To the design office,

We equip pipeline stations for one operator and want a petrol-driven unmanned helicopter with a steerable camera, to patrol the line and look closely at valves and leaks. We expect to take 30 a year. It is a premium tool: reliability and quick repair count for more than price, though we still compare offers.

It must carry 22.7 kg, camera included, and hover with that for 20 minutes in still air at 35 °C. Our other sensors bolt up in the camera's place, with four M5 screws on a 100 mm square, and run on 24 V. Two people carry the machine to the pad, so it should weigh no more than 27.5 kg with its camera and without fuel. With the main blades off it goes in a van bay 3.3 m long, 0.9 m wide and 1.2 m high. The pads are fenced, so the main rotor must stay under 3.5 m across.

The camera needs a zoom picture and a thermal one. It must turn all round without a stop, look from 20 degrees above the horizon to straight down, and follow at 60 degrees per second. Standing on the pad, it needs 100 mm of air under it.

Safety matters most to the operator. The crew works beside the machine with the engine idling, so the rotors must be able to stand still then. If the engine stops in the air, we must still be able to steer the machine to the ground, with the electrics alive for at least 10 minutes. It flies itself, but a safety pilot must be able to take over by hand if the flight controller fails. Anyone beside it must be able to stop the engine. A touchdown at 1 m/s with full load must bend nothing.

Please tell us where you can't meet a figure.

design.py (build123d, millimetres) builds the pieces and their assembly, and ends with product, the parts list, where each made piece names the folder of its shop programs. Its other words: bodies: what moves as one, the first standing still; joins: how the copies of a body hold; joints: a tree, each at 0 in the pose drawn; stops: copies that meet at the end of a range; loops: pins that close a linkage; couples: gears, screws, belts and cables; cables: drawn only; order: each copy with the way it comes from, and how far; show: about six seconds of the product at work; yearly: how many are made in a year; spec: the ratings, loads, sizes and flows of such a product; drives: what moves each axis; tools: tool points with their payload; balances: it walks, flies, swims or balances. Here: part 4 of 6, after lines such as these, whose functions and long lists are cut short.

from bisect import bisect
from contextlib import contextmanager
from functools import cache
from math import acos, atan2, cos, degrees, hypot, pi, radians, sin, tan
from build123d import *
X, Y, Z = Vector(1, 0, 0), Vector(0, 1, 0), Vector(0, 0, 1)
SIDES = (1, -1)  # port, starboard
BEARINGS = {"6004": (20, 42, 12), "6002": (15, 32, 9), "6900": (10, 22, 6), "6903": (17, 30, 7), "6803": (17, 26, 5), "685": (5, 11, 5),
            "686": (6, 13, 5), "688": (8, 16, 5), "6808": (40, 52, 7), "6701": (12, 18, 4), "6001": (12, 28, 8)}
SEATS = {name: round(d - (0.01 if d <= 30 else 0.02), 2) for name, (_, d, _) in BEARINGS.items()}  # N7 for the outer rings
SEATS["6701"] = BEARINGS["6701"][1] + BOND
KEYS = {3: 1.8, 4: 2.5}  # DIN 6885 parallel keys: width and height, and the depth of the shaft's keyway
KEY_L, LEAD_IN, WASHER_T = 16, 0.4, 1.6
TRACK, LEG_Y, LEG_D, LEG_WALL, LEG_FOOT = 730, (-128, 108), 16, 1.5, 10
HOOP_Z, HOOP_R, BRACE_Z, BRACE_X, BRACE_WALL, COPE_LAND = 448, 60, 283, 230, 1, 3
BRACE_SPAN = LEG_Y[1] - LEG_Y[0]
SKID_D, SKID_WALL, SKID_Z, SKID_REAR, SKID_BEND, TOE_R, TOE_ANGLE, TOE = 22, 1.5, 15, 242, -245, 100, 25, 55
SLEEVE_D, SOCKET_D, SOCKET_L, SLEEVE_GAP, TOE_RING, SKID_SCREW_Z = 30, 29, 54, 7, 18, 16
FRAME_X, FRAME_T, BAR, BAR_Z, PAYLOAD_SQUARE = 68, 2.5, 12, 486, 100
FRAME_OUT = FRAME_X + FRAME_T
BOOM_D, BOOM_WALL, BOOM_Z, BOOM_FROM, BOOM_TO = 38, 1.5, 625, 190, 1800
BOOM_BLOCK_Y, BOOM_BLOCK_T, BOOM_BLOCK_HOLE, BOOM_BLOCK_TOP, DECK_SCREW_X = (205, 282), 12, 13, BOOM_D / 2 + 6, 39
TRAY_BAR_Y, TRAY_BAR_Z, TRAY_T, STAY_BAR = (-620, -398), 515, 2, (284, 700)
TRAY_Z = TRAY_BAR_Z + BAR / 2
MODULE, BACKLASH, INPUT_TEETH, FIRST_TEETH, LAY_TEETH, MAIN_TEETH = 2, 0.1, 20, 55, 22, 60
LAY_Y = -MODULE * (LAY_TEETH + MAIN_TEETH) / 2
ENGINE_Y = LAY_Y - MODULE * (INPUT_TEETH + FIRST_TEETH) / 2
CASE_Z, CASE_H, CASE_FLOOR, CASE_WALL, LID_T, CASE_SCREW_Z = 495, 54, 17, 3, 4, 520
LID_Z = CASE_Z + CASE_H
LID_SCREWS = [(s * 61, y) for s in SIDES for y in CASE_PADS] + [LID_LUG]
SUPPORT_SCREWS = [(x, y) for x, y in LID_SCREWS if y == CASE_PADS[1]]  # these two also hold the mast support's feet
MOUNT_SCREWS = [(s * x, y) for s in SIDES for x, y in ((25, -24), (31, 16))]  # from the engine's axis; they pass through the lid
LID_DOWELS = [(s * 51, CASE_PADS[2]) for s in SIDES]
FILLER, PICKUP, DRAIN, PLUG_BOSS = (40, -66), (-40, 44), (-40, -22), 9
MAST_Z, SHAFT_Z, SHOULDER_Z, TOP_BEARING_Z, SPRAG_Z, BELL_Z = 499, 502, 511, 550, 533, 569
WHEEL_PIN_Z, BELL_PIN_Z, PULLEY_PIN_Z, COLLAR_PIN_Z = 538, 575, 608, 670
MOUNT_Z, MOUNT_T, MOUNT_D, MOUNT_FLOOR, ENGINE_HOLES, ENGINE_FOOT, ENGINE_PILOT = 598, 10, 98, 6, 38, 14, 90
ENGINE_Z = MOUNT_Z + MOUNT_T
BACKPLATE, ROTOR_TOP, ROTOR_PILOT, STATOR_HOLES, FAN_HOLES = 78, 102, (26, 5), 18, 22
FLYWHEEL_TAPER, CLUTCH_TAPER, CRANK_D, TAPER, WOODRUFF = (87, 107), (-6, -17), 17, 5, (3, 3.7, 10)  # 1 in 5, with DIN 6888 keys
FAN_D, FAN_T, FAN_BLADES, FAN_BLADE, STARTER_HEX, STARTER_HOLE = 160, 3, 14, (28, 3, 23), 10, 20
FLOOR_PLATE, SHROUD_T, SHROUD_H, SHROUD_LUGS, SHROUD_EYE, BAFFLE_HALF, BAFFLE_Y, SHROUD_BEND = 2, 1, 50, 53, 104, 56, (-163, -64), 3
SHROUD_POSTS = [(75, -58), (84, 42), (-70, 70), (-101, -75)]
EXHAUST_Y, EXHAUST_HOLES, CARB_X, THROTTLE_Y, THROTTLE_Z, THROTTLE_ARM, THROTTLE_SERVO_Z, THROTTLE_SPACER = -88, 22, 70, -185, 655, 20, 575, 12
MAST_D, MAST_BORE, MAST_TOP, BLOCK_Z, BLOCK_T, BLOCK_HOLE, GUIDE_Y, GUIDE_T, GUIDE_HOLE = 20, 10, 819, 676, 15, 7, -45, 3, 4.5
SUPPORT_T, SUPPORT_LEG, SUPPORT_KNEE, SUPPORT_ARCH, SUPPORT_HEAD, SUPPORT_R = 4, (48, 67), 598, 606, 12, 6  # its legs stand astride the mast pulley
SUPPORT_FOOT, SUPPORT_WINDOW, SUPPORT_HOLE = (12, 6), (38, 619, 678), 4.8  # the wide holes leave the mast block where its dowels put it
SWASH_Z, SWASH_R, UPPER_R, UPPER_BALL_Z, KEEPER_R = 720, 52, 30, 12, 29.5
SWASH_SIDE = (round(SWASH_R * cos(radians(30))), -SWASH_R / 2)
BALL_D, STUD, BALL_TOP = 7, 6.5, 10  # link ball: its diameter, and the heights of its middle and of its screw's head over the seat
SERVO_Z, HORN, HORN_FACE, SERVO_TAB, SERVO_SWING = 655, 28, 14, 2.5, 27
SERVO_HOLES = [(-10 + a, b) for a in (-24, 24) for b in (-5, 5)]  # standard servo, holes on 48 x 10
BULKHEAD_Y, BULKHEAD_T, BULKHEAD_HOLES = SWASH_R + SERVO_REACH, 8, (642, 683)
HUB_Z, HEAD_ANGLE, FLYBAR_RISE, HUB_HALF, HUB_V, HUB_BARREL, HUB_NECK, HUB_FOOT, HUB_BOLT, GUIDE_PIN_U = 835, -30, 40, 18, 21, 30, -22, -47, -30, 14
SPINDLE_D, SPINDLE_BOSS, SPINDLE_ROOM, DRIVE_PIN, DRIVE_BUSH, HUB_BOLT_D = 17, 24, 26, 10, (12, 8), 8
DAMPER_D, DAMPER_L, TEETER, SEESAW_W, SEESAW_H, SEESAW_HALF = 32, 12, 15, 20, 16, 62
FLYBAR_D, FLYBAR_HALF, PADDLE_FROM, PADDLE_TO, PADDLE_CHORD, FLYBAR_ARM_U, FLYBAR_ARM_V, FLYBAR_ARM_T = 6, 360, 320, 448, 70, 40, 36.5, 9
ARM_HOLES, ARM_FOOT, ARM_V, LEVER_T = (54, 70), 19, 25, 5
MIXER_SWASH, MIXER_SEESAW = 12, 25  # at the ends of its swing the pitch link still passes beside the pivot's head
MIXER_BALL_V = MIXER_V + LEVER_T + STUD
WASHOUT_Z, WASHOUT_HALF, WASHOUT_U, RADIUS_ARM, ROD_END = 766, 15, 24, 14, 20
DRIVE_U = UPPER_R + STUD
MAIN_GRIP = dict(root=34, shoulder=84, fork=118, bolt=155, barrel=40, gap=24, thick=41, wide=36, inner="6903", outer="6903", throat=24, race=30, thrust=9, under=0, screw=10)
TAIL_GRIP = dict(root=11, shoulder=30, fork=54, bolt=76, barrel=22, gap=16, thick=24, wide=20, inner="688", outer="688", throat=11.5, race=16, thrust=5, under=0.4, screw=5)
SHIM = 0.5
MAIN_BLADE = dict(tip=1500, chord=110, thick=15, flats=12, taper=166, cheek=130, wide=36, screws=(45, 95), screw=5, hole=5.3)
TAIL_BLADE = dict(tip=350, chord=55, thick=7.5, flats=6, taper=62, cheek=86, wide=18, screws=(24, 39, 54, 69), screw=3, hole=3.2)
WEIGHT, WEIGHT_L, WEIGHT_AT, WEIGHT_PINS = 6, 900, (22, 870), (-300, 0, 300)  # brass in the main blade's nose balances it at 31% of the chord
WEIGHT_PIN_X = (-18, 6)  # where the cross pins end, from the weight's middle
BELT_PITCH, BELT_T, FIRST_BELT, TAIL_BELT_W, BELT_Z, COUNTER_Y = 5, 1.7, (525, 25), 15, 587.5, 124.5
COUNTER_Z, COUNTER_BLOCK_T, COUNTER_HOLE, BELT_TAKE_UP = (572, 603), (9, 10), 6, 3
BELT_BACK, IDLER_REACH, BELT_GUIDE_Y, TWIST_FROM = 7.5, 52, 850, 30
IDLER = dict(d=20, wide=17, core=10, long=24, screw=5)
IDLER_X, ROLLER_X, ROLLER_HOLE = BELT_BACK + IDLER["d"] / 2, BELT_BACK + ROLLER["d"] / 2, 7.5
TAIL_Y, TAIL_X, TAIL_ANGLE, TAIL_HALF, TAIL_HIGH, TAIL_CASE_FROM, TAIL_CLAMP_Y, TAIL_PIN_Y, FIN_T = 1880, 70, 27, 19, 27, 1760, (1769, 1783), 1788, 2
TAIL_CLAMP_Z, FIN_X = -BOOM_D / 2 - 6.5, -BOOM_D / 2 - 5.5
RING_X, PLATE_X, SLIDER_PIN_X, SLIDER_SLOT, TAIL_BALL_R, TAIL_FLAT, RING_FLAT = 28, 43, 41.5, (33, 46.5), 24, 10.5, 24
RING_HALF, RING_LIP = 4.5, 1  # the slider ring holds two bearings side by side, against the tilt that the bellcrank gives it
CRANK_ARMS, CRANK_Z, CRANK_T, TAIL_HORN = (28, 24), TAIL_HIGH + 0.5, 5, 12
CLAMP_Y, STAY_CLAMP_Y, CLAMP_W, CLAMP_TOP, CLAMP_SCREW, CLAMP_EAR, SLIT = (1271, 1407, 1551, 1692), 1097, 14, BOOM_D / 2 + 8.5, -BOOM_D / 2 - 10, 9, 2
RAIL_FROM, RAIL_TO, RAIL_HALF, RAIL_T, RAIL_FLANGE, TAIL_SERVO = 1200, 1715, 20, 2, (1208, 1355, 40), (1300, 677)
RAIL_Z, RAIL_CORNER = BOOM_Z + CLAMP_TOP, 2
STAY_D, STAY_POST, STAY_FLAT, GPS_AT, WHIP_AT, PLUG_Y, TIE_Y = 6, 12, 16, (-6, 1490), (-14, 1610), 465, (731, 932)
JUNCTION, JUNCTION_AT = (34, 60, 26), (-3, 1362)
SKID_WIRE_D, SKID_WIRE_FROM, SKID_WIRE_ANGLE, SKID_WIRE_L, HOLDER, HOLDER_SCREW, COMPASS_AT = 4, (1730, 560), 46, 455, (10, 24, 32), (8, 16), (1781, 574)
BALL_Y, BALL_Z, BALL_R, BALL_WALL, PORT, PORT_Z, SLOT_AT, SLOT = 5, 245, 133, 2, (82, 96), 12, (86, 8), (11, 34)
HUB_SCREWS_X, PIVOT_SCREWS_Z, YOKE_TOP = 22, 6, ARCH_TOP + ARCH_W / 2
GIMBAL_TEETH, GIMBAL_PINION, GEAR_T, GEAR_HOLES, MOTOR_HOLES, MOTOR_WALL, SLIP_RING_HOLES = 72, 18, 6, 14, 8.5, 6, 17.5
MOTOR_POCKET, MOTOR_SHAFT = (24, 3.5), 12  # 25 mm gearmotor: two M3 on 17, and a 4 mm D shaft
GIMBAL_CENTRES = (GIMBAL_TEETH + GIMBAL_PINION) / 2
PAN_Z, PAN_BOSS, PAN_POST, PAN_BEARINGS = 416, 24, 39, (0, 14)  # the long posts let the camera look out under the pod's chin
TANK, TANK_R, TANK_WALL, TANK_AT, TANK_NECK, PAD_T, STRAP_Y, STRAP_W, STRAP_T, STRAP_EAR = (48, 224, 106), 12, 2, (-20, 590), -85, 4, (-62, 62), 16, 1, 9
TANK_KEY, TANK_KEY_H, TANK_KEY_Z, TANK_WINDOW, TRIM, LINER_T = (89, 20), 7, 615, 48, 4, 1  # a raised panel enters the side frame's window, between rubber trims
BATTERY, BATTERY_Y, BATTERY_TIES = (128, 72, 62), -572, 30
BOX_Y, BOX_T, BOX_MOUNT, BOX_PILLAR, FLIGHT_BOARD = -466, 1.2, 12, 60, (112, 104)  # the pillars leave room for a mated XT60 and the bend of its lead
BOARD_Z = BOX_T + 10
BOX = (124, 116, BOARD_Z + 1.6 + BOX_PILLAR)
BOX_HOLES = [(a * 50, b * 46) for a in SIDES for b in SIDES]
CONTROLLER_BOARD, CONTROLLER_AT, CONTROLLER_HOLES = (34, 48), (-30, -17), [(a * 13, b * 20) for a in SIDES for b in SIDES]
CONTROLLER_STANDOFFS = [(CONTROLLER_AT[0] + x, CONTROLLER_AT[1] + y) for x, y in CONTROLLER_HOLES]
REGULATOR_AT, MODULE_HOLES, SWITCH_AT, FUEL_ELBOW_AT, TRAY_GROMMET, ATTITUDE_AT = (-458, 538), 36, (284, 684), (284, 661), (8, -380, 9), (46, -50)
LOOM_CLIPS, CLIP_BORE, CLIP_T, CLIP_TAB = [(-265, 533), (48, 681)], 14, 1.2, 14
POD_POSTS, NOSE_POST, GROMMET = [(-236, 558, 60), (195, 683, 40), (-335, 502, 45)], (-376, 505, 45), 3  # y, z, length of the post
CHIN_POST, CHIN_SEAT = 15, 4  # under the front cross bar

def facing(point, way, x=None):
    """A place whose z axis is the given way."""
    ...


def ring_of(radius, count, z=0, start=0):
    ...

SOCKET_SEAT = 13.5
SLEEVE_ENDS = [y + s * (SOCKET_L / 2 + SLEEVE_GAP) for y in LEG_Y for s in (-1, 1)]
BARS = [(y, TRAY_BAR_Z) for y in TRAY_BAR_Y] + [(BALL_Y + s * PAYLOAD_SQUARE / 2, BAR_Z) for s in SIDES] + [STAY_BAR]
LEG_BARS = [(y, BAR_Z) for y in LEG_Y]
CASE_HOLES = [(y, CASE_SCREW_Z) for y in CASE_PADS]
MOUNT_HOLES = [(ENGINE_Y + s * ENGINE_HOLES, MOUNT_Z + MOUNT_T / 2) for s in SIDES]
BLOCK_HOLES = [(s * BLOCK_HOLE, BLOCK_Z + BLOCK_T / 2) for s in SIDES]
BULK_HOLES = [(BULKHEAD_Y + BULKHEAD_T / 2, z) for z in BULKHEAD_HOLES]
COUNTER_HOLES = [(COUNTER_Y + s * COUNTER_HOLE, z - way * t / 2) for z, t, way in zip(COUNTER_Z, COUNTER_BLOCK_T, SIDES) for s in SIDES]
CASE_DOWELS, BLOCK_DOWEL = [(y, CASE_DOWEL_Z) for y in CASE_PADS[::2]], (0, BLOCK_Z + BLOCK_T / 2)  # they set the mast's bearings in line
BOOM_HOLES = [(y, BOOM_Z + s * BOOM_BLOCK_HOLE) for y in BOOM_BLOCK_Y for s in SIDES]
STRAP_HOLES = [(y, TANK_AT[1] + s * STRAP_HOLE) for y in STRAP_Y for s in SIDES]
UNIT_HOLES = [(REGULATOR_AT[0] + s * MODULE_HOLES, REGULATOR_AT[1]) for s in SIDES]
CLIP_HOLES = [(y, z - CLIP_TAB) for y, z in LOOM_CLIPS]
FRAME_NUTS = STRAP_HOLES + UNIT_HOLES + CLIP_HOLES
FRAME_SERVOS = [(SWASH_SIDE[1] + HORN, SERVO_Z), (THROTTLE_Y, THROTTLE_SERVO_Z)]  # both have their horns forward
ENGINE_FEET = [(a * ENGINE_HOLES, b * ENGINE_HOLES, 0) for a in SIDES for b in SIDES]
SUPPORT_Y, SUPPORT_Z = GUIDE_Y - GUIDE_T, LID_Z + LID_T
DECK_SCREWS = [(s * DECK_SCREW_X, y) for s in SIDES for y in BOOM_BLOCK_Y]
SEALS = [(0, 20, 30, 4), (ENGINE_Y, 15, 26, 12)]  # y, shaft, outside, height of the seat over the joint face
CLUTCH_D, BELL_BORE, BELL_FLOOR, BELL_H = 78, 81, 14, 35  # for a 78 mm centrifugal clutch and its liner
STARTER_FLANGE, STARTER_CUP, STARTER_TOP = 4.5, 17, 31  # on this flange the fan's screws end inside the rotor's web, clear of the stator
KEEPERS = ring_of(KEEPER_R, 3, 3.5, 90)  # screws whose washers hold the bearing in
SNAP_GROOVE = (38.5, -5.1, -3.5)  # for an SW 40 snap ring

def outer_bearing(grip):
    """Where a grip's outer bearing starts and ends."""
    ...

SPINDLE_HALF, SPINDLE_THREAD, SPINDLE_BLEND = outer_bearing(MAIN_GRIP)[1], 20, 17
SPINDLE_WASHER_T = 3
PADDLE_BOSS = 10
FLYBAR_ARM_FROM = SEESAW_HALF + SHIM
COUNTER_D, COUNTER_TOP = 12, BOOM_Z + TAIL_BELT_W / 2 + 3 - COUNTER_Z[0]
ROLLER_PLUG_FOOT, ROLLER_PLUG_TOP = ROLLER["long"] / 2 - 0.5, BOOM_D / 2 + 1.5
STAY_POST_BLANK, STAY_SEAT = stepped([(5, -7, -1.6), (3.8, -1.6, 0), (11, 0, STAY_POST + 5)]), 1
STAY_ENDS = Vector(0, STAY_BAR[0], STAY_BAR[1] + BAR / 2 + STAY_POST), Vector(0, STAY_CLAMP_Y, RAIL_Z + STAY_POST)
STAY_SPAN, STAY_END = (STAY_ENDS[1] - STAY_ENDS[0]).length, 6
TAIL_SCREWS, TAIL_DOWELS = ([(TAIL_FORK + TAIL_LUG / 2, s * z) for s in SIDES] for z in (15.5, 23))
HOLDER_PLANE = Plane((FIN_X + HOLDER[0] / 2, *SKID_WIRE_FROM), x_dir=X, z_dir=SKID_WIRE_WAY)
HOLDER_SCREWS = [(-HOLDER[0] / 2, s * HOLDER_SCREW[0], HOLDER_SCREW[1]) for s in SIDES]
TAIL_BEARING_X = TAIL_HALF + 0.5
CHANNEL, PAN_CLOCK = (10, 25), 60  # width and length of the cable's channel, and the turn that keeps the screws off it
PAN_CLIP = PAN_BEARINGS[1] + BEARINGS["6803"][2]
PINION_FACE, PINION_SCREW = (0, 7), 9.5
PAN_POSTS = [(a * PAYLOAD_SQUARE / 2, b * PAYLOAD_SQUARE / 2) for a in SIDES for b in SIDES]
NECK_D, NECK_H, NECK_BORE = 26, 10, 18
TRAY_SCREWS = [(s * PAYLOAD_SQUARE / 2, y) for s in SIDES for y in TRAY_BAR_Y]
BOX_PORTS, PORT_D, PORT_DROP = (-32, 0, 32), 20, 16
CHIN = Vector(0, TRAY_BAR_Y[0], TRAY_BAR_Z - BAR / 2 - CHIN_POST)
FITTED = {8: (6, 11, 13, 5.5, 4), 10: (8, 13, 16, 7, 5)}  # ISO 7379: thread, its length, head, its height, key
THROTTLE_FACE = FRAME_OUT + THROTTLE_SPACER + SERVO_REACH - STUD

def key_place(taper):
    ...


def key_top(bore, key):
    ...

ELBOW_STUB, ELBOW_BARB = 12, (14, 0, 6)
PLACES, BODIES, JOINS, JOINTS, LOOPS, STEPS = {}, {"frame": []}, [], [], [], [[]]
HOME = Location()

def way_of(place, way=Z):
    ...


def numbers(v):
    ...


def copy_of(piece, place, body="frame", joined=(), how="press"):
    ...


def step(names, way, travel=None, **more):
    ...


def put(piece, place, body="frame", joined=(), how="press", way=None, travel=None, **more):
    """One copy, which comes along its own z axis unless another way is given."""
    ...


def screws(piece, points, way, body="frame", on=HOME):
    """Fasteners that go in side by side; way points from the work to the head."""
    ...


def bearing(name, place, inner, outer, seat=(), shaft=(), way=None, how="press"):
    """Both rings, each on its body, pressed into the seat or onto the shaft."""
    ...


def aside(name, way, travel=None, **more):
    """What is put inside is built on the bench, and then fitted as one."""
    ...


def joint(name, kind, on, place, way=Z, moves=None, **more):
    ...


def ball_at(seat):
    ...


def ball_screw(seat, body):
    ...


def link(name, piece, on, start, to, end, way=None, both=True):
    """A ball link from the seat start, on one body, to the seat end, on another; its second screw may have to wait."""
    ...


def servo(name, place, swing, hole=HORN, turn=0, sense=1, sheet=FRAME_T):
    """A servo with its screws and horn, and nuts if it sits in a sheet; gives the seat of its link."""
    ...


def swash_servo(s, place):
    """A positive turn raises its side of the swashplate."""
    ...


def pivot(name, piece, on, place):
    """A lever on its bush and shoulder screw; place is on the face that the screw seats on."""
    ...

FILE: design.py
def blade_holder(name, piece, g, place, rotor, washer, bolt):
    """A grip on its spindle: inner bearing, grip, thrust bearing, shim, outer bearing, washer and bolt."""
    bore, (start, end), out = BEARINGS[g["inner"]][0], outer_bearing(g), way_of(place)
    inner = bearing(g["inner"], place * Pos(0, 0, g["root"]), rotor, name)
    held = put(piece, place, name, inner[1])
    thrust, tight = place * Pos(0, 0, g["shoulder"]), g["race"] > SEATS[g["outer"]]
    step([copy_of(f"Thrust {bore} shaft washer", thrust, rotor), copy_of(f"Thrust {bore} race", thrust, name, held if tight else ())], out)
    put(f"Shim {bore}", place * Pos(0, 0, start - SHIM), rotor)
    bearing(g["outer"], place * Pos(0, 0, start), rotor, name, held)
    put(washer[0], place * Pos(0, 0, end), rotor)
    put(bolt, place * Pos(0, 0, end + washer[1]), rotor)
    joint(name, "hinge", rotor, place * Pos(0, 0, g["root"]))


def fit_blade(name, kind, b, g, place, bolt, screw, nose=1):
    """The blade's nose points along the grip's X, or against it. It swings about its bolt against friction, to lag and to fold; here it is fixed in line"""
    root = place * facing((0, 0, g["bolt"]), Y * -nose, X * nose)
    with aside(f"{name} blade", way_of(place)):
        core = put(f"{kind} blade", root, name)
        if b is MAIN_BLADE:
            weight = root * Pos(*WEIGHT_AT)
            put("Blade weight", weight, name, core, "glue")
            step([copy_of("Dowel 3x24", weight * facing((WEIGHT_PIN_X[0], y, 0), X), name, core, "glue") for y in WEIGHT_PINS], way_of(root, X))
            put("Blade filler", root, name, core, "glue")
        put(f"{kind} cheek", root * Pos(0, 0, b["flats"] / 2), name, core, "glue")
        put(f"{kind} cheek", root * Pos(0, 0, -g["gap"] / 2), name, core, "glue", way_of(root, -Z))
        screws(screw, [(0, y, g["gap"] / 2) for y in b["screws"]], Z, name, root)
        screws(f"Lock nut M{b['screw']}", [(0, y, -g["gap"] / 2) for y in b["screws"]], -Z, name, root)
    if g["screw"] in FITTED:
        fitted_bolt(bolt, g["screw"], root * Pos(0, 0, g["thick"] / 2), g["thick"], name)
    else:
        screws(bolt, [(0, 0, g["thick"] / 2)], Z, name, root)
        screws(f"Lock nut M{g['screw']}", [(0, 0, -g["thick"] / 2)], -Z, name, root)


def fitted_bolt(piece, d, place, grip, body):
    """With washer and nut beyond the joint."""
    far = place * facing((0, 0, -grip), -Z)
    put(piece, place, body)
    put(f"Washer M{FITTED[d][0]}", far, body, travel=15)
    put(f"Lock nut M{FITTED[d][0]}", far * Pos(0, 0, WASHER_T), body, travel=15)


def keyed_pulley(piece, place, body, shaft, d, key, way):
    """Key, pulley, and the set screw over the key."""
    put(f"Key {key}x{key}", place * facing((d / 2 - KEYS[key], 0, 0), X, Z), body, shaft, travel=10)
    pulley = put(piece, place, body, way=way)
    screws("Set screw M4x8", [(key_top(d, key) + 8, 0, 0)], X, body, place)
    return pulley


def roller(name, kind, place, way, travel=30):
    step([copy_of(f"{kind} core", place), copy_of(kind, place, name)], way, travel)
    joint(name, "hinge", "frame", place)


def frame_screws(piece, holes, side, out=FRAME_OUT):
    return screws(piece, [(side * out, y, z) for y, z in holes], X * side)


def frame_dowels(holes, side, work):
    step([copy_of("Dowel 4x12", facing((side * FRAME_OUT, y, z), X * -side), joined=work) for y, z in holes], X * side, 15)


def side_frame(s):
    plate = put("Side frame", facing((FRAME_X if s > 0 else -FRAME_OUT, 0, 0), X, Y))
    step([copy_of("Clinch nut M4", facing((s * FRAME_X, y, z), X * -s), joined=plate) for y, z in FRAME_NUTS], X * -s, 10)
    switch, elbow = facing((s * FRAME_OUT, *SWITCH_AT), X * s, Y), facing((s * FRAME_X, *FUEL_ELBOW_AT), X * -s, -Y)
    put("Kill switch" if s > 0 else "Master switch", switch, way=X * -s)
    put("Thin nut M6", switch)
    put("Fuel elbow", elbow)
    put("Thin nut M6", elbow * facing((0, 0, -FRAME_T), -Z))
    put("Fill cap" if s > 0 else "Vent valve", elbow * facing((0, 0, -ELBOW_STUB), -Z))
    for y, z, length in (*POD_POSTS, NOSE_POST):
        put(f"Pod post {length}", facing((s * FRAME_OUT, y, z), X * s))
    screws("Button screw M4x10", [(s * FRAME_X, y, z) for y, z, _ in (*POD_POSTS, NOSE_POST)], X * -s)
    swash_servo(s, facing((s * FRAME_X, *FRAME_SERVOS[0]), X * -s, -Y))


SERVOS = {}
TURNED = Rot(0, 0, HEAD_ANGLE)
HEAD = Pos(0, 0, HUB_Z) * TURNED
SWASH, SWASH_PIVOT = Pos(0, 0, SWASH_Z), Pos(0, 0, SWASH_Z + UPPER_BALL_Z)
SWASH_SERVOS = {1: "port servo", -1: "starboard servo", 0: "rear servo"}
LOWER_SEATS = {0: SWASH * facing((0, SWASH_R - STUD, 0), Y), **{s: SWASH * facing((s * (SWASH_SIDE[0] - STUD), SWASH_SIDE[1], 0), X * s) for s in SIDES}}
on_mast = lambda z: Pos(0, 0, z) * TURNED
across_mast = lambda z, length: on_mast(z) * facing((0, -length / 2, 0), Y)

# Starboard frame, gearbox and mast; each unit is screwed to that frame as it comes
side_frame(-1)
with aside("gearbox", X):
    case = put("Gear case", Pos(0, 0, CASE_Z))
    put("Drain plug", facing((*DRAIN, CASE_Z + CASE_FLOOR - CASE_WALL - 6), -Z))
    for p in LID_DOWELS:
        put("Dowel 4x12", Pos(*p, LID_Z - 8), joined=case)
    # The bearings are pressed onto their shafts by the inner rings, and drop into the case while it is warm
    with aside("mast", Z):
        mast = put("Mast", on_mast(MAST_Z), "rotor")
        put("Mast plug", Pos(0, 0, LID_Z), "rotor", mast, way=-Z)  # keeps the oil from passing the seal by the bore
        main_wheel = put("Main wheel", on_mast(SHOULDER_Z), "rotor", way=-Z)
        put("Spring pin 6x32", across_mast(WHEEL_PIN_Z, 32), "rotor", [mast, main_wheel])
        bearing("6004", Pos(0, 0, MAST_Z), "rotor", "frame", case, mast, -Z)
    with aside("layshaft", Z):
        layshaft = put("Layshaft", Pos(0, LAY_Y, SHAFT_Z), "layshaft")
        with aside("first wheel", Z):  # the sprag clutch lets the layshaft overrun this wheel; here they are one body, as under power
            first_wheel = put("First wheel", Pos(0, LAY_Y, SPRAG_Z) * Rot(0, 0, -90), "layshaft")
            put("Sprag clutch", Pos(0, LAY_Y, SPRAG_Z), "layshaft", [first_wheel, layshaft])
        bearing("6002", Pos(0, LAY_Y, SHAFT_Z), "layshaft", "frame", case, layshaft, -Z)
        bearing("6002", Pos(0, LAY_Y, TOP_BEARING_Z), "layshaft", "frame", shaft=layshaft)
    INPUT = Pos(0, ENGINE_Y, 0) * Rot(0, 0, 180 / INPUT_TEETH)
    with aside("input shaft", Z):
        input_shaft = put("Input shaft", INPUT * Pos(0, 0, SHAFT_Z), "input shaft")
        bearing("6002", Pos(0, ENGINE_Y, SHAFT_Z), "input shaft", "frame", case, input_shaft, -Z)
        bearing("6002", Pos(0, ENGINE_Y, TOP_BEARING_Z), "input shaft", "frame", shaft=input_shaft)
    step([copy_of("Wave washer", Pos(0, y, TOP_BEARING_Z + BEARINGS["6002"][2])) for y in (LAY_Y, ENGINE_Y)], Z)
    lid = put("Gear lid", Pos(0, 0, LID_Z))
    screws("Cap screw M4x12", [(*p, LID_Z + LID_T) for p in LID_SCREWS if p not in SUPPORT_SCREWS], Z)
    for y, shaft, _, z in SEALS:
        put(f"Lip seal {shaft}", Pos(0, y, LID_Z + z), joined=lid)
    put("Breather plug", Pos(*FILLER, LID_Z + PLUG_BOSS))
    put("Speed pickup", Pos(*PICKUP, LID_Z + PLUG_BOSS))
    put("Engine mount", Pos(0, ENGINE_Y, MOUNT_Z))
    screws("Cap screw M5x20", [(x, ENGINE_Y + y, LID_Z + LID_T + MOUNT_FLOOR) for x, y in MOUNT_SCREWS], Z)
    with aside("clutch bell", Z):
        bell = put("Clutch bell", INPUT * Pos(0, 0, BELL_Z), "input shaft", input_shaft)
        liner = put("Clutch liner", INPUT * Pos(0, 0, BELL_Z + BELL_FLOOR), "input shaft", bell, "glue")
    put("Spring pin 4x24", INPUT * facing((-12, 0, BELL_PIN_Z), X), "input shaft", [bell, input_shaft])
    mast_pulley = put("Mast pulley", on_mast(BELT_Z), "rotor")
    put("Spring pin 4x28", across_mast(PULLEY_PIN_Z, 28), "rotor", [mast, mast_pulley])
    put("Spring pin 4x28", across_mast(COLLAR_PIN_Z, 28), "rotor", [mast, put("Lift collar", on_mast(COLLAR_PIN_Z), "rotor")])
frame_dowels(CASE_DOWELS, -1, case)
frame_screws("Button screw M5x10", CASE_HOLES + MOUNT_HOLES, -1)

# The first belt drops over both its pulleys while their shafts are still open above
on_counter = lambda z: Pos(0, COUNTER_Y, z)
with aside("countershaft", X):
    countershaft = put("Countershaft", on_counter(COUNTER_Z[0]), "countershaft")
    counter_pulley = keyed_pulley("Counter pulley", on_counter(BELT_Z), "countershaft", countershaft, COUNTER_D, 4, Z)
    foot = facing((0, COUNTER_Y, COUNTER_Z[0]), -Z)
    put("Counter block", foot, joined=bearing("6900", foot, "countershaft", "frame", shaft=countershaft)[1])
frame_screws("Button screw M4x10", COUNTER_HOLES[:2], -1)
first_belt = put("First belt", Pos(0, 0, BELT_Z), in_place="threaded")
with aside("idler block", Z):
    bearing("6001", on_counter(COUNTER_Z[1]), "countershaft", "frame", put("Idler block", on_counter(COUNTER_Z[1])), countershaft, -Z)
frame_screws("Button screw M4x10", COUNTER_HOLES[2:], -1)
boom_pulley = keyed_pulley("Boom pulley", on_counter(BOOM_Z), "countershaft", countershaft, COUNTER_D, 4, Z)
with aside("mast block", Z):
    mast_block = put("Mast block", Pos(0, 0, BLOCK_Z))
    bearing("6004", Pos(0, 0, BLOCK_Z), "rotor", "frame", mast_block, mast, -Z)
frame_dowels([BLOCK_DOWEL], -1, mast_block)
frame_screws("Button screw M4x10", BLOCK_HOLES, -1)
guide_at = facing((0, GUIDE_Y, BLOCK_Z), -Y, X)
put("Swash guide", guide_at, travel=15)
put("Mast support", facing((0, SUPPORT_Y, SUPPORT_Z), -Y, X), way=Z, travel=200)
screws("Cap screw M4x18", [(s * GUIDE_HOLE, BLOCK_T / 2, GUIDE_T + SUPPORT_T) for s in SIDES], Z, on=guide_at)
screws("Cap screw M4x18", [(*p, SUPPORT_Z + SUPPORT_FOOT[1]) for p in SUPPORT_SCREWS], Z)
with aside("bulkhead", X):
    wall = facing((0, BULKHEAD_Y, SERVO_Z), -Y, X)
    put("Bulkhead", wall)
    swash_servo(0, wall * Pos(-HORN, 0, 0))
frame_screws("Button screw M4x10", BULK_HOLES, -1)
boom_blocks, cross_bars = [], []
for y in BOOM_BLOCK_Y:
    with aside(f"boom block at {y}", X):
        boom_blocks.append(put("Boom block", facing((0, y, BOOM_Z), -Y, X)))
        screws("Cap screw M4x18", [(CLAMP_EAR, y, BOOM_Z + CLAMP_SCREW)], X)
    frame_screws("Button screw M5x10", [p for p in BOOM_HOLES if p[0] == y], -1)
put("Boom deck", Pos(0, 0, BOOM_Z + BOOM_BLOCK_TOP))
screws("Button screw M5x10", [(*p, BOOM_Z + BOOM_BLOCK_TOP + FRAME_T) for p in DECK_SCREWS], Z)
for p in BARS:
    cross_bars.append(put("Cross bar", Pos(0, *p), way=X))
    frame_screws("Button screw M5x10", [p], -1)

# Engine, on the clutch housing
ENGINE = Pos(0, ENGINE_Y, ENGINE_Z)
THROTTLE, SHROUD = facing((THROTTLE_FACE, THROTTLE_Y, THROTTLE_Z), X, -Y), ENGINE * Pos(0, 0, BACKPLATE + FLOOR_PLATE)
with aside("engine", Z):
    engine = [copy_of("Engine", ENGINE), copy_of("Crankshaft", ENGINE, "crankshaft"), copy_of("Throttle lever", THROTTLE, "throttle")]
    step(engine, Z)
    step([copy_of("Woodruff key", ENGINE * key_place(taper), "crankshaft") for taper in (CLUTCH_TAPER, FLYWHEEL_TAPER)], X, 10)
    clutch = put("Clutch", ENGINE, "crankshaft", way=-Z)
    put("Thin nut M10", ENGINE * facing((0, 0, CLUTCH_TAPER[1]), -Z), "crankshaft")  # set with high-temperature threadlocker; taper and key take the torque
    put("Alternator stator", ENGINE * Pos(0, 0, BACKPLATE))
    screws("Cap screw M4x20", ring_of(STATOR_HOLES, 3, BACKPLATE + 11), Z, on=ENGINE)
    put("Alternator rotor", ENGINE, "crankshaft")
    put("Lock nut M10", ENGINE * Pos(0, 0, FLYWHEEL_TAPER[1]), "crankshaft")

screws("Cap screw M6x25", [(x, y, ENGINE_FOOT) for x, y, _ in ENGINE_FEET], Z, on=ENGINE)
with aside("shroud floor", Z):
    put("Baffle", ENGINE * Pos(0, 0, BACKPLATE), joined=put("Shroud floor", ENGINE * Pos(0, 0, BACKPLATE)), how="weld", way=-Z)
    screws("Shroud post", [(*p, 0) for p in SHROUD_POSTS], Z, on=SHROUD)
    screws("Button screw M4x10", [(*p, -FLOOR_PLATE) for p in SHROUD_POSTS], -Z, on=SHROUD)
screws("Button screw M4x8", ring_of(SHROUD_LUGS, 4), Z, on=SHROUD)
put("Fan", ENGINE * Pos(0, 0, ROTOR_TOP), "crankshaft")
put("Starter hub", ENGINE * Pos(0, 0, ROTOR_TOP + FAN_T), "crankshaft")
screws("Button screw M5x12", ring_of(FAN_HOLES, 3, ROTOR_TOP + FAN_T + STARTER_FLANGE), Z, "crankshaft", ENGINE)
with aside("scroll", Z):
    put("Shroud roof", SHROUD, joined=put("Fan shroud", SHROUD), how="weld")
screws("Button screw M4x8", [(*p, SHROUD_H + SHROUD_T) for p in SHROUD_POSTS], Z, on=SHROUD)

# Port frame closes the mechanics
with aside("port frame", X):
    side_frame(1)
    standing_off = facing((FRAME_OUT, *FRAME_SERVOS[1]), X, -Y)  # the spacers keep the servo's case clear of the clutch housing
    screws("Spacer M3x12", [(*p, 0) for p in SERVO_HOLES], Z, on=standing_off)
    screws("Button screw M3x6", [(*p, -FRAME_T) for p in SERVO_HOLES], -Z, on=standing_off)
    throttle_horn = servo("throttle servo", standing_off * Pos(0, 0, THROTTLE_SPACER), [-35, 35], THROTTLE_ARM, sheet=0)
frame_dowels(CASE_DOWELS, 1, case)
frame_dowels([BLOCK_DOWEL], 1, mast_block)
frame_screws("Button screw M5x10", BARS + CASE_HOLES + MOUNT_HOLES + BOOM_HOLES, 1)
frame_screws("Button screw M4x10", BLOCK_HOLES + BULK_HOLES + COUNTER_HOLES, 1)
joint("throttle", "hinge", "frame", THROTTLE)
link("throttle link", "Throttle link", "throttle servo", throttle_horn, "throttle", THROTTLE * Pos(THROTTLE_ARM, 0, 0))

# Landing gear; TIG welded in a fixture
with aside("landing gear", -Z):
    front_hoop = put("Hoop", Pos(0, LEG_Y[0], 0))
    braces = []
    for s in SIDES:
        low, high = Vector(s * TRACK / 2, LEG_Y[0], BRACE_Z), Vector(s * BRACE_X, LEG_Y[0], HOOP_Z)
        braces += [put("Brace", facing(p, axis, Y), joined=front_hoop, how="weld", way=Y) for p, axis in ((low, Z), (high, X))]
        put("Diagonal", facing(low + Y * BRACE_SPAN / 2, Y, high - low), joined=braces[-2:], how="weld")
    hoops = [front_hoop, put("Hoop", Pos(0, LEG_Y[1], 0), joined=braces, how="weld", way=Y)]
    for s in SIDES:
        for y, hoop in zip(LEG_Y, hoops):
            put("Leg post", facing((s * FRAME_OUT, y, HOOP_Z), Z, X * s), joined=hoop, how="weld")
    for s in SIDES:
        at = Pos(s * TRACK / 2, 0, SKID_Z)
        with aside("port skid" if s > 0 else "starboard skid", -Z):
            skid = put("Skid", at)
            put("Front sleeve", at, joined=skid, how="glue", way=Y, along=skid)
            toe = Vector(0, -cos(radians(TOE_ANGLE)), sin(radians(TOE_ANGLE)))
            put("Toe ring", at * facing(Vector(0, SKID_BEND - TOE_R * toe.Z, TOE_R * (1 + toe.Y)) + toe * (TOE - TOE_RING), toe), joined=skid, how="glue")
            for y, piece, start in zip(LEG_Y, ("Mid sleeve", "Rear sleeve"), SLEEVE_ENDS[1::2]):
                put("Skid socket", at * facing((0, y, 0), Y * -s, X * s), way=Y)
                put(piece, at * facing((0, start, 0), Y), joined=skid, how="glue")
        screws("Button screw M4x35", [(s * (TRACK / 2 + SOCKET_SEAT), y, SKID_SCREW_Z) for y in LEG_Y], X * s)
        screws("Lock nut M4", [(s * (TRACK / 2 - SOCKET_SEAT), y, SKID_SCREW_Z) for y in LEG_Y], X * -s)
for p in LEG_BARS:
    cross_bars.append(put("Cross bar", Pos(0, *p), way=-Y if p[0] < 0 else Y, travel=20))
    for s in SIDES:
        frame_screws("Button screw M5x16", [p], s, FRAME_OUT + 5)

# Swashplate and washout; the bush on its pin drops into the guide's fork
bush_at = SWASH * facing((0, GUIDE_Y - GUIDE_T / 2, 0), -Y)
with aside("swashplate", Z):
    upper_ring = put("Upper ring", SWASH * TURNED, "upper ring")
    swash_ball = copy_of("Swash ball", SWASH_PIVOT, "swash ball")
    step([swash_ball, copy_of("Swash ball race", SWASH_PIVOT, "upper ring", upper_ring, "glue")], Z)
    put("Swash stop", SWASH_PIVOT, "swash ball", swash_ball, "glue", way=-Z)
    with aside("lower ring", -Z):
        lower_ring = put("Lower ring", SWASH, "lower ring")
        bearing("6808", SWASH * Pos(0, 0, -3.5), "upper ring", "lower ring", lower_ring, upper_ring)
        screws("Wide washer M3", KEEPERS, Z, "lower ring", SWASH)
        screws("Button screw M3x6", [(x, y, z + 0.8) for x, y, z in KEEPERS], Z, "lower ring", SWASH)
        put("Dowel 4x24", SWASH * facing((0, -29, 0), -Y), "lower ring", lower_ring)
    put("Snap ring", SWASH * facing((0, 0, SNAP_GROOVE[2]), -Z), "upper ring", upper_ring, "snap")
    put("Guide bush", bush_at, "guide bush", travel=15)
upper_seats = [SWASH * TURNED * facing(p, (p[0], p[1], 0)) for p in ring_of(UPPER_R, 4, UPPER_BALL_Z)]
joint("main rotor", "hinge", "frame", Pos(0, 0, BLOCK_Z), moves="rotor")
joint("collective", "slide", "rotor", SWASH_PIVOT, moves="swash ball")
joint("cyclic", "ball", "swash ball", SWASH_PIVOT, moves="upper ring")
joint("swash bearing", "hinge", "upper ring", SWASH, moves="lower ring")
joint("guide bush", "slide", "lower ring", bush_at)
LOOPS.append({"between": ["frame", "guide bush"], "type": "slot", "at": numbers(bush_at.position), "axis": [0, 1, 0], "along": [0, 0, 1]})
for at in LOWER_SEATS.values():
    ball_screw(at, "lower ring")

HALVES = {"A": HOME, "B": Rot(0, 0, 180)}
washout_seats = {}
with aside("washout", Z):
    put("Washout base", on_mast(WASHOUT_Z), "washout")
    joint("washout", "slide", "rotor", on_mast(WASHOUT_Z))
    for k, (half, turn) in enumerate(HALVES.items()):
        top = pivot(f"washout arm {half}", "Washout arm", "washout", on_mast(WASHOUT_Z) * turn * facing((0, WASHOUT_HALF, 0), Y, X))
        washout_seats[half] = top * Pos(-WASHOUT_U, 0, 0)
        hinge, body = on_mast(WASHOUT_Z) * turn * facing((DRIVE_U, 0, 0), Y, -Z), f"radius link {half}"
        with aside(body, way_of(hinge, -Z), 30):
            put("Radius arm", hinge, body)
            step([copy_of("Rod end", on_mast(SWASH_Z + UPPER_BALL_Z) * turn * Pos(DRIVE_U, 0, 0), body), copy_of("Link ball", upper_seats[2 * k], "upper ring")], -Z, 10)
        put("Shoulder screw 4x20", hinge * facing((0, 0, WASHOUT_HALF + 0.5), -Z), f"washout arm {half}")
        joint(body, "hinge", f"washout arm {half}", hinge)
        LOOPS.append({"between": [body, "upper ring"], "type": "ball", "at": numbers(ball_at(upper_seats[2 * k])), "axis": [0, 0, 1]})
for at in upper_seats[::2]:
    ball_screw(at, "upper ring")

# Rotor head
FLYBAR = HEAD * Pos(0, 0, FLYBAR_RISE)
GRIPS = {half: HEAD * turn * facing((0, 0, 0), X, Y) for half, turn in HALVES.items()}
head_seats = {}
with aside("head", Z):
    hub = put("Hub", HEAD, "rotor")
    for s in SIDES:
        put("Dowel 3x36", HEAD * facing((s * GUIDE_PIN_U, 0, HUB_FOOT + 9), -Z), "rotor", hub)
        put("Drive bush", HEAD * facing((0, s * (HUB_V - DRIVE_BUSH[1]), 0), Y * s), "rotor", hub)
    spindle = put("Spindle", GRIPS["A"], "rotor", travel=2 * SPINDLE_HALF)  # it rocks a few degrees on its pin, against the dampers; here it is fixed
    put("Dowel 10x40", HEAD * facing((0, -20, 0), Y), "rotor", spindle)
    for at in GRIPS.values():
        put("Damper", at * Pos(0, 0, HUB_BARREL - DAMPER_L), "rotor", hub, travel=SPINDLE_HALF)
    seesaw = put("Seesaw", FLYBAR, "seesaw")
    joint("teeter", "hinge", "rotor", FLYBAR, X, "seesaw", range=[-TEETER, TEETER], holds_by="load")
    joint("feather", "hinge", "seesaw", FLYBAR, Y, "flybar")
    for half, turn in HALVES.items():
        bearing("685", FLYBAR * turn * facing((HUB_HALF - 5, 0, 0), X), "seesaw", "rotor", hub)
        put("Shoulder screw 5x8", FLYBAR * turn * facing((SEESAW_W / 2, 0, 0), X), "seesaw")
        bearing("686", FLYBAR * turn * facing((0, SEESAW_HALF - 5, 0), Y), "flybar", "seesaw", seesaw)
    put("Flybar", FLYBAR * facing((0, 0, 0), Y), "flybar")
    for half, turn in HALVES.items():
        bar, at, body = FLYBAR * turn, GRIPS[half], f"pitch {half}"
        put("Spindle spacer", at * Pos(0, 0, HUB_BARREL), "rotor")
        blade_holder(body, "Main grip", MAIN_GRIP, at, "rotor", ("Spindle washer", SPINDLE_WASHER_T), "Cap screw M10x20")
        arm = HEAD * turn * facing((0, 0, 0), Y, X)
        put("Pitch arm", arm, body)
        screws("Cap screw M4x18", [(u, 0, ARM_V + LEVER_T) for u in ARM_HOLES], Z, body, arm)
        top = pivot(f"mixer {half}", "Mixer", body, arm * Pos(0, 0, ARM_V + LEVER_T))
        link(f"mixer link {half}", "Mixer link", f"mixer {half}", top * Pos(-MIXER_SEESAW, 0, 0), "seesaw", bar * facing((-SEESAW_W / 2, MIXER_BALL_V, 0), -X))
        head_seats[half] = bar * facing((-FLYBAR_ARM_U, FLYBAR_ARM_V, 0), -Y), top * Pos(MIXER_SWASH, 0, 0)
        put("Shim 6", bar * facing((0, SEESAW_HALF, 0), Y), "flybar")
        put("Flybar arm", bar, "flybar", way=way_of(bar, Y), travel=FLYBAR_HALF)
        screws("Set screw M4x6", [(FLYBAR_D / 2 + 6, FLYBAR_ARM_FROM + 6, 0)], X, "flybar", bar)
        put("Thin nut M6", bar * facing((0, PADDLE_FROM - PADDLE_BOSS - 3, 0), Y), "flybar")
        put("Paddle", bar * facing((0, PADDLE_FROM, 0), Y, -X), "flybar")
fitted_bolt("Fitted bolt 8x35", HUB_BOLT_D, HEAD * facing((HUB_HALF, 0, HUB_BOLT), X), 2 * HUB_HALF, "rotor")
for k, half in enumerate(HALVES):
    flybar_seat, swash_end = head_seats[half]
    link(f"flybar link {half}", "Flybar link", f"washout arm {half}", washout_seats[half], "flybar", flybar_seat, way_of(HEAD * HALVES[half], -X))
    link(f"pitch link {half}", "Pitch link", f"mixer {half}", swash_end, "upper ring", upper_seats[2 * k + 1])

# Boom and tail
GUIDE = Pos(0, BELT_GUIDE_Y, BOOM_Z)
with aside("boom", Y):
    boom = put("Boom", facing((0, BOOM_FROM, BOOM_Z), Y), joined=boom_blocks, how="clamp")
    with aside("belt guide", -Y, BELT_GUIDE_Y):
        guide = put("Belt guide", GUIDE * facing((0, 0, 0), Y))
        for s, side in ((1, "port"), (-1, "starboard")):
            roller(f"{side} guide roller", "Guide roller", GUIDE * Pos(s * ROLLER_X, 0, 0), X * s)
            put("Dowel 3x22", GUIDE * facing((s * ROLLER_X, 0, 11), -Z), joined=guide)
for y in (STAY_CLAMP_Y, *CLAMP_Y):
    put("Boom clamp", facing((0, y, BOOM_Z), -Y, X), joined=boom, how="clamp", way=Y)
screws("Cap screw M4x18", [(CLAMP_EAR, y, BOOM_Z + CLAMP_SCREW) for y in (STAY_CLAMP_Y, *CLAMP_Y)], X)
step([copy_of("Stay post", Pos(p - Z * STAY_POST)) for p in STAY_ENDS], Z)
stay_way = (STAY_ENDS[1] - STAY_ENDS[0]).normalized()
put("Stay", facing(STAY_ENDS[0] - stay_way * STAY_END + X * (STAY_SEAT + 1), stay_way, X), way=X)
screws("Button screw M4x8", [p + X * (STAY_SEAT + 2) for p in STAY_ENDS], X)
with aside("rail", Z):
    rail = put("Rail", Pos(0, 0, RAIL_Z))
    put("Whip aerial", Pos(*WHIP_AT, RAIL_Z + RAIL_T))
    put("Thin nut M6", facing((*WHIP_AT, RAIL_Z), -Z))
screws("Button screw M5x10", [(0, y, RAIL_Z + RAIL_T) for y in CLAMP_Y], Z)
tail_horn = servo("tail servo", facing((RAIL_HALF, *TAIL_SERVO), X, Y), [-12, 27], TAIL_HORN, -90, sheet=RAIL_T)
# Boxed units and plugs that are joined by "glue" sit on double-sided foam tape, which isn't drawn
put("Tail junction", Pos(*JUNCTION_AT, RAIL_Z + RAIL_T), joined=rail, how="glue")
put("Satellite aerial", Pos(*GPS_AT, RAIL_Z + RAIL_T), joined=rail, how="glue")

TAIL_CASE = Pos(0, TAIL_Y, BOOM_Z)
TAIL = TAIL_CASE * facing((0, 0, 0), X, (0, -sin(radians(TAIL_ANGLE)), cos(radians(TAIL_ANGLE))))
TAIL_GRIPS = {half: TAIL * turn * facing((0, 0, TAIL_X), X, -Y) for half, turn in HALVES.items()}
with aside("tail unit", Y):
    tail_case = put("Tail case", TAIL_CASE, joined=boom, how="clamp")
    rings = bearing("6900", TAIL_CASE * facing((TAIL_BEARING_X - 6, 0, 0), X), "tail rotor", "frame", tail_case)
    tail_shaft = put("Tail shaft", TAIL, "tail rotor", rings[0])
    tail_pulley = keyed_pulley("Tail pulley", TAIL, "tail rotor", tail_shaft, 10, 3, -X)
    step([copy_of("Dowel 3x14", TAIL_CASE * facing((-TAIL_HALF, *p), X), joined=tail_case) for p in TAIL_DOWELS], -X, 20)
    RING = TAIL_CASE * facing((RING_X, 0, 0), X, Z)
    with aside("pitch slider", X):
        ring = put("Slider ring", RING, "slider ring")
        pair = [bearing("6701", RING * Pos(0, 0, RING_LIP - RING_HALF + k * BEARINGS["6701"][2]), "slider", "slider ring", ring, how="glue") for k in range(2)]
        slider = put("Slider", TAIL, "slider", [inner for inner, _ in pair], "glue")
        ring_seat = RING * facing((RING_FLAT, 0, 0), X)
        put("Ball stud", ring_seat, "slider ring")
    put("Dowel 3x14", TAIL * facing((0, -7, SLIDER_PIN_X), Y), "tail rotor", tail_shaft)
    top = pivot("bellcrank", "Bellcrank", "frame", TAIL_CASE * Pos(RING_X, -CRANK_ARMS[0], CRANK_Z - 0.5))
    crank_seat = top * Pos(-CRANK_ARMS[1], 0, 0)
    tail_hub = put("Tail hub", TAIL * facing((0, 0, TAIL_X), X, Z), "tail rotor", way=X)
    put("Dowel 3x16", TAIL * facing((0, -8, TAIL_X), Y), "tail rotor", [tail_hub, tail_shaft])
    joint("tail rotor", "hinge", "frame", TAIL)
    joint("tail slider", "slide", "tail rotor", TAIL * Pos(0, 0, PLATE_X), moves="slider")
    joint("slider ring", "hinge", "slider", RING)
    LOOPS.append({"between": ["bellcrank", "slider ring"], "type": "slot", "at": numbers(ball_at(ring_seat)), "axis": [0, 1, 0], "along": [0, 0, 1]})
    for half, at in TAIL_GRIPS.items():
        body = f"tail pitch {half}"
        blade_holder(body, "Tail grip", TAIL_GRIP, at, "tail rotor", ("Washer M5", 1), "Cap screw M5x10")
        link(f"tail link {half}", "Tail link", "slider", TAIL * HALVES[half] * facing((TAIL_BALL_R, -TAIL_FLAT, PLATE_X), -Y), body, at * facing((TAIL_FLAT, 0, TAIL_BALL_R), X))
        fit_blade(body, "Tail", TAIL_BLADE, TAIL_GRIP, at, "Cap screw M5x32", "Button screw M3x22", nose=-1)
screws("Set screw M4x5", [(0, TAIL_PIN_Y, BOOM_Z + BOOM_D / 2 - BOOM_WALL + 5)], Z)

# The tail belt is drawn through the boom and laid over the free ends of both its pulleys; all that passes through its loop, or presses on it, follows
tail_belt = put("Tail belt", on_counter(BOOM_Z), in_place="threaded")
roller("middle guide roller", "Guide roller", GUIDE * Pos(0, 0, 0.5), -Z)
put("Roller plug", GUIDE * facing((0, 0, 0), -Z))
screws("Button screw M3x35", [(0, 0, -ROLLER_PLUG_TOP)], -Z, on=GUIDE)
with aside("tail side", -X, 40):
    bearing("6900", TAIL_CASE * facing((6 - TAIL_BEARING_X, 0, 0), -X), "tail rotor", "frame", put("Tail side", TAIL_CASE * facing((-TAIL_HALF, 0, 0), X, Y)), tail_shaft)
screws("Button screw M4x16", [(-TAIL_HALF, *p) for p in TAIL_SCREWS], -X, on=TAIL_CASE)
put("Washer M6", TAIL * facing((0, 0, -TAIL_BEARING_X), -Z), "tail rotor")
screws("Button screw M6x10", [(0, 0, -TAIL_BEARING_X - WASHER_T)], -Z, "tail rotor", TAIL)
for s, side, level in ((1, "port", "upper"), (-1, "starboard", "lower")):
    front, rear = on_counter(BOOM_Z) * Pos(s * IDLER_X, IDLER_REACH, 0), TAIL_CASE * facing((0, -IDLER_REACH, s * IDLER_X), -X)
    roller(f"{side} idler", "Idler", front, Z)
    screws("Button screw M5x35", [(0, 0, IDLER["long"] / 2)], Z, on=front)
    roller(f"{level} idler", "Idler", rear, Z * s)
    screws("Button screw M5x40", [(0, 0, TAIL_HALF)], Z, on=rear)
with aside("fin", -X):
    fin = put("Fin", facing((FIN_X - FIN_T, 0, 0), X, Y))
    holder = Location(HOLDER_PLANE)
    put("Skid holder", holder, way=X)
    screws("Button screw M3x10", [(x - FIN_T, y, z) for x, y, z in HOLDER_SCREWS], -X, on=holder)
    put("Tail skid", holder)
    screws("Set screw M3x4", [(SKID_WIRE_D / 2 + 4, 0, HOLDER[2] / 2)], X, on=holder)
    put("Compass", facing((FIN_X, *COMPASS_AT), X, Y), joined=fin, how="glue")
screws("Cap screw M4x35", [(FIN_X - FIN_T, y, BOOM_Z + TAIL_CLAMP_Z) for y in TAIL_CLAMP_Y], -X)
link("pushrod", "Pushrod", "tail servo", tail_horn, "bellcrank", crank_seat)
put("Boom plug", Pos(0, PLUG_Y, BOOM_Z + BOOM_D / 2), joined=boom, how="glue", travel=15)
for y in TIE_Y:
    put("Cable tie", facing((0, y, BOOM_Z), -Y, X), joined=boom, how="tie", in_place="tied")

# Tanks
for s, frame in ((-1, "Side frame-1"), (1, "Side frame-2")):
    seats = [facing((s * FRAME_OUT, y, TANK_AT[1]), X * s, Z) for y in STRAP_Y]
    for at in seats:
        put("Tank pad", at * Rot(0, 0, 90), joined=frame, how="glue")
    for t in SIDES:
        put("Edge trim", facing((s * (FRAME_X + FRAME_T / 2), t * TANK_WINDOW, TANK_KEY_Z), X, Y * t), joined=frame, how="glue", way=Y * -t, travel=10)
    tank_at = Pos(s * (FRAME_OUT + PAD_T + TANK[0] / 2), *TANK_AT)
    tank = put("Tank", tank_at, way=X * s)
    put("Port stopper" if s > 0 else "Starboard stopper", tank_at * Pos(0, TANK_NECK, TANK[2] / 2 + NECK_H), joined=tank)
    for at in seats:
        with aside(f"strap at {at.position.X:.0f}, {at.position.Y:.0f}", X * s):
            put("Strap liner", at, joined=put("Tank strap", at), how="glue", way=X * -s)
    frame_screws("Button screw M4x6", STRAP_HOLES, s, FRAME_OUT + STRAP_T)
    step([copy_of("Loom clip", facing((s * FRAME_OUT, y, z), X * s, Z)) for y, z in CLIP_HOLES], X * s)
    frame_screws("Button screw M4x8", CLIP_HOLES, s, FRAME_OUT + 2 * CLIP_T)
    put("Regulator" if s > 0 else "Ignition module", facing((s * FRAME_OUT, *REGULATOR_AT), X * s, Y))
    frame_screws("Button screw M4x10", UNIT_HOLES, s, FRAME_OUT + 4)

# Battery and avionics
DECK = TRAY_Z + TRAY_T
BOX_AT = Pos(0, BOX_Y, DECK + BOX_MOUNT)
LID_TOP = BOX[2] + BOX_T
with aside("nose tray", Z):
    tray = put("Nose tray", Pos(0, 0, TRAY_Z))
    put("Small grommet", Pos(*TRAY_GROMMET[:2], TRAY_Z), joined=tray, how="snap")
    screws("Box isolator", [(x, BOX_Y + y, DECK) for x, y in BOX_HOLES], Z)
    screws("Button screw M3x6", [(x, BOX_Y + y, TRAY_Z) for x, y in BOX_HOLES], -Z)
    put("Box base", BOX_AT)
    screws("Spacer M3x10", [(*p, BOX_T) for p in BOX_HOLES], Z, on=BOX_AT)
    with aside("flight board", Z):
        put("Flight board", BOX_AT * Pos(0, 0, BOARD_Z))
        screws("Spacer M3x10", [(*p, BOARD_Z + 1.6) for p in CONTROLLER_STANDOFFS], Z, on=BOX_AT)
        screws("Button screw M3x6", [(*p, BOARD_Z) for p in CONTROLLER_STANDOFFS], -Z, on=BOX_AT)
        put("Controller board", BOX_AT * Pos(*CONTROLLER_AT, BOARD_Z + 11.6))
        screws("Button screw M3x6", [(*p, BOARD_Z + 13.2) for p in CONTROLLER_STANDOFFS], Z, on=BOX_AT)
    screws("Box pillar", [(*p, BOARD_Z + 1.6) for p in BOX_HOLES], Z, on=BOX_AT)
    with aside("box lid", Z):
        lid_at = BOX_AT * facing((0, 0, LID_TOP), -Z, Y)
        box_lid = put("Box lid", lid_at)
        for s, y in [(-1, 0)] + [(1, y) for y in BOX_PORTS]:
            put("Grommet", lid_at * facing((s * (BOX[1] / 2 - BOX_T), y, PORT_DROP), X * s), joined=box_lid, how="snap")
    screws("Button screw M3x6", [(*p, LID_TOP) for p in BOX_HOLES], Z, on=BOX_AT)
    for piece, x, y in (("Wireless modem", 0, -28), ("Safety receiver", 24, 22), ("Inertial unit", -24, 22)):
        put(piece, BOX_AT * Pos(x, y, LID_TOP), joined=box_lid, how="glue")
    put("Battery pad", Pos(0, BATTERY_Y, DECK), joined=tray, how="glue")
    battery = put("Battery", Pos(0, BATTERY_Y, DECK + PAD_T))
    for s in SIDES:
        put("Battery strap", Pos(s * BATTERY_TIES, BATTERY_Y, TRAY_Z + (TRAY_T + PAD_T + BATTERY[2]) / 2), joined=[battery, tray], how="tie", in_place="tied")
screws("Button screw M5x10", [(*p, DECK) for p in TRAY_SCREWS], Z)
put("Chin post", facing(CHIN + Z * CHIN_POST, -Z))
GIMBAL_PLUG = Vector(16, LEG_Y[0], BAR_Z - BAR / 2)
put("Gimbal plug", facing(GIMBAL_PLUG, -Z), joined=cross_bars[-2], how="glue", way=-Y)

# Camera ball
BALL, PAN = Pos(0, BALL_Y, BALL_Z), Pos(0, BALL_Y, PAN_Z)
GEARMOTORS = {}


def gearmotor(name, face, body):
    """A gearmotor on the far side of the wall whose near side is face, and its pinion."""
    at = face * Pos(GIMBAL_CENTRES, 0, 0)
    shaft, rotor = at * Rot(0, 0, 180 / GIMBAL_PINION), f"{name} pinion"
    parts = [copy_of("Gearmotor", at * Pos(0, 0, MOTOR_WALL), body), copy_of("Gearmotor shaft", shaft * Pos(0, 0, MOTOR_WALL), rotor)]
    step(parts, way_of(face))
    screws("Button screw M3x6", [(0, s * MOTOR_HOLES, MOTOR_POCKET[1]) for s in SIDES], -Z, body, at)
    pinion_at = shaft * Pos(0, 0, -2 - PINION_FACE[1])  # its hub is toward the motor, so that the set screw finds the short shaft's flat
    GEARMOTORS[name] = parts, put("Gimbal pinion", pinion_at, rotor, way=way_of(face, -Z))
    screws("Set screw M3x3", [(4.5, 0, PINION_SCREW)], X, rotor, pinion_at)
    joint(rotor, "hinge", body, at)


def gimbal_gear(at, screw):
    gear = put("Gimbal gear", at, "yoke", way=way_of(at, -Z))
    screws(screw, ring_of(GEAR_HOLES, 3, 2), -Z, "yoke", at)
    return gear


joint("pan", "hinge", "frame", PAN, moves="yoke")
joint("tilt", "hinge", "yoke", BALL, X, "ball", range=[-30, 130])
screws("Gimbal isolator", [(*p, PAN_POST) for p in PAN_POSTS], Z, on=PAN)
STEPS[-1][-1]["from"] = [0, 0, -1]
with aside("pan unit", -Z):
    put("Yoke hub", BALL * Pos(0, 0, YOKE_TOP), "yoke")
    pan_shaft = put("Pan shaft", PAN * Rot(0, 0, PAN_CLOCK), "yoke")
    pan_gear = gimbal_gear(PAN * Rot(0, 0, PAN_CLOCK) * facing((0, 0, -2), -Z, X), "Button screw M3x16")
    with aside("pan housing", Z):
        housing = put("Pan housing", PAN)
        for z, way in zip(PAN_BEARINGS, (-Z, Z)):
            bearing("6803", PAN * Pos(0, 0, z), "yoke", "frame", housing, pan_shaft, way)
        gearmotor("pan", PAN, "frame")
    put("Circlip", PAN * Pos(0, 0, PAN_CLIP), "yoke", pan_shaft, "snap")
    step([copy_of("Slip ring", PAN * Pos(0, 0, PAN_BOSS)), copy_of("Slip ring rotor", PAN * Pos(0, 0, PAN_BOSS - 10), "yoke", pan_shaft, "glue")], Z)
    screws("Button screw M3x8", ring_of(SLIP_RING_HOLES, 3, PAN_BOSS + 2.4, 60), Z, on=PAN)
screws("Button screw M5x45", [(*p, 0) for p in PAN_POSTS], -Z, on=PAN)
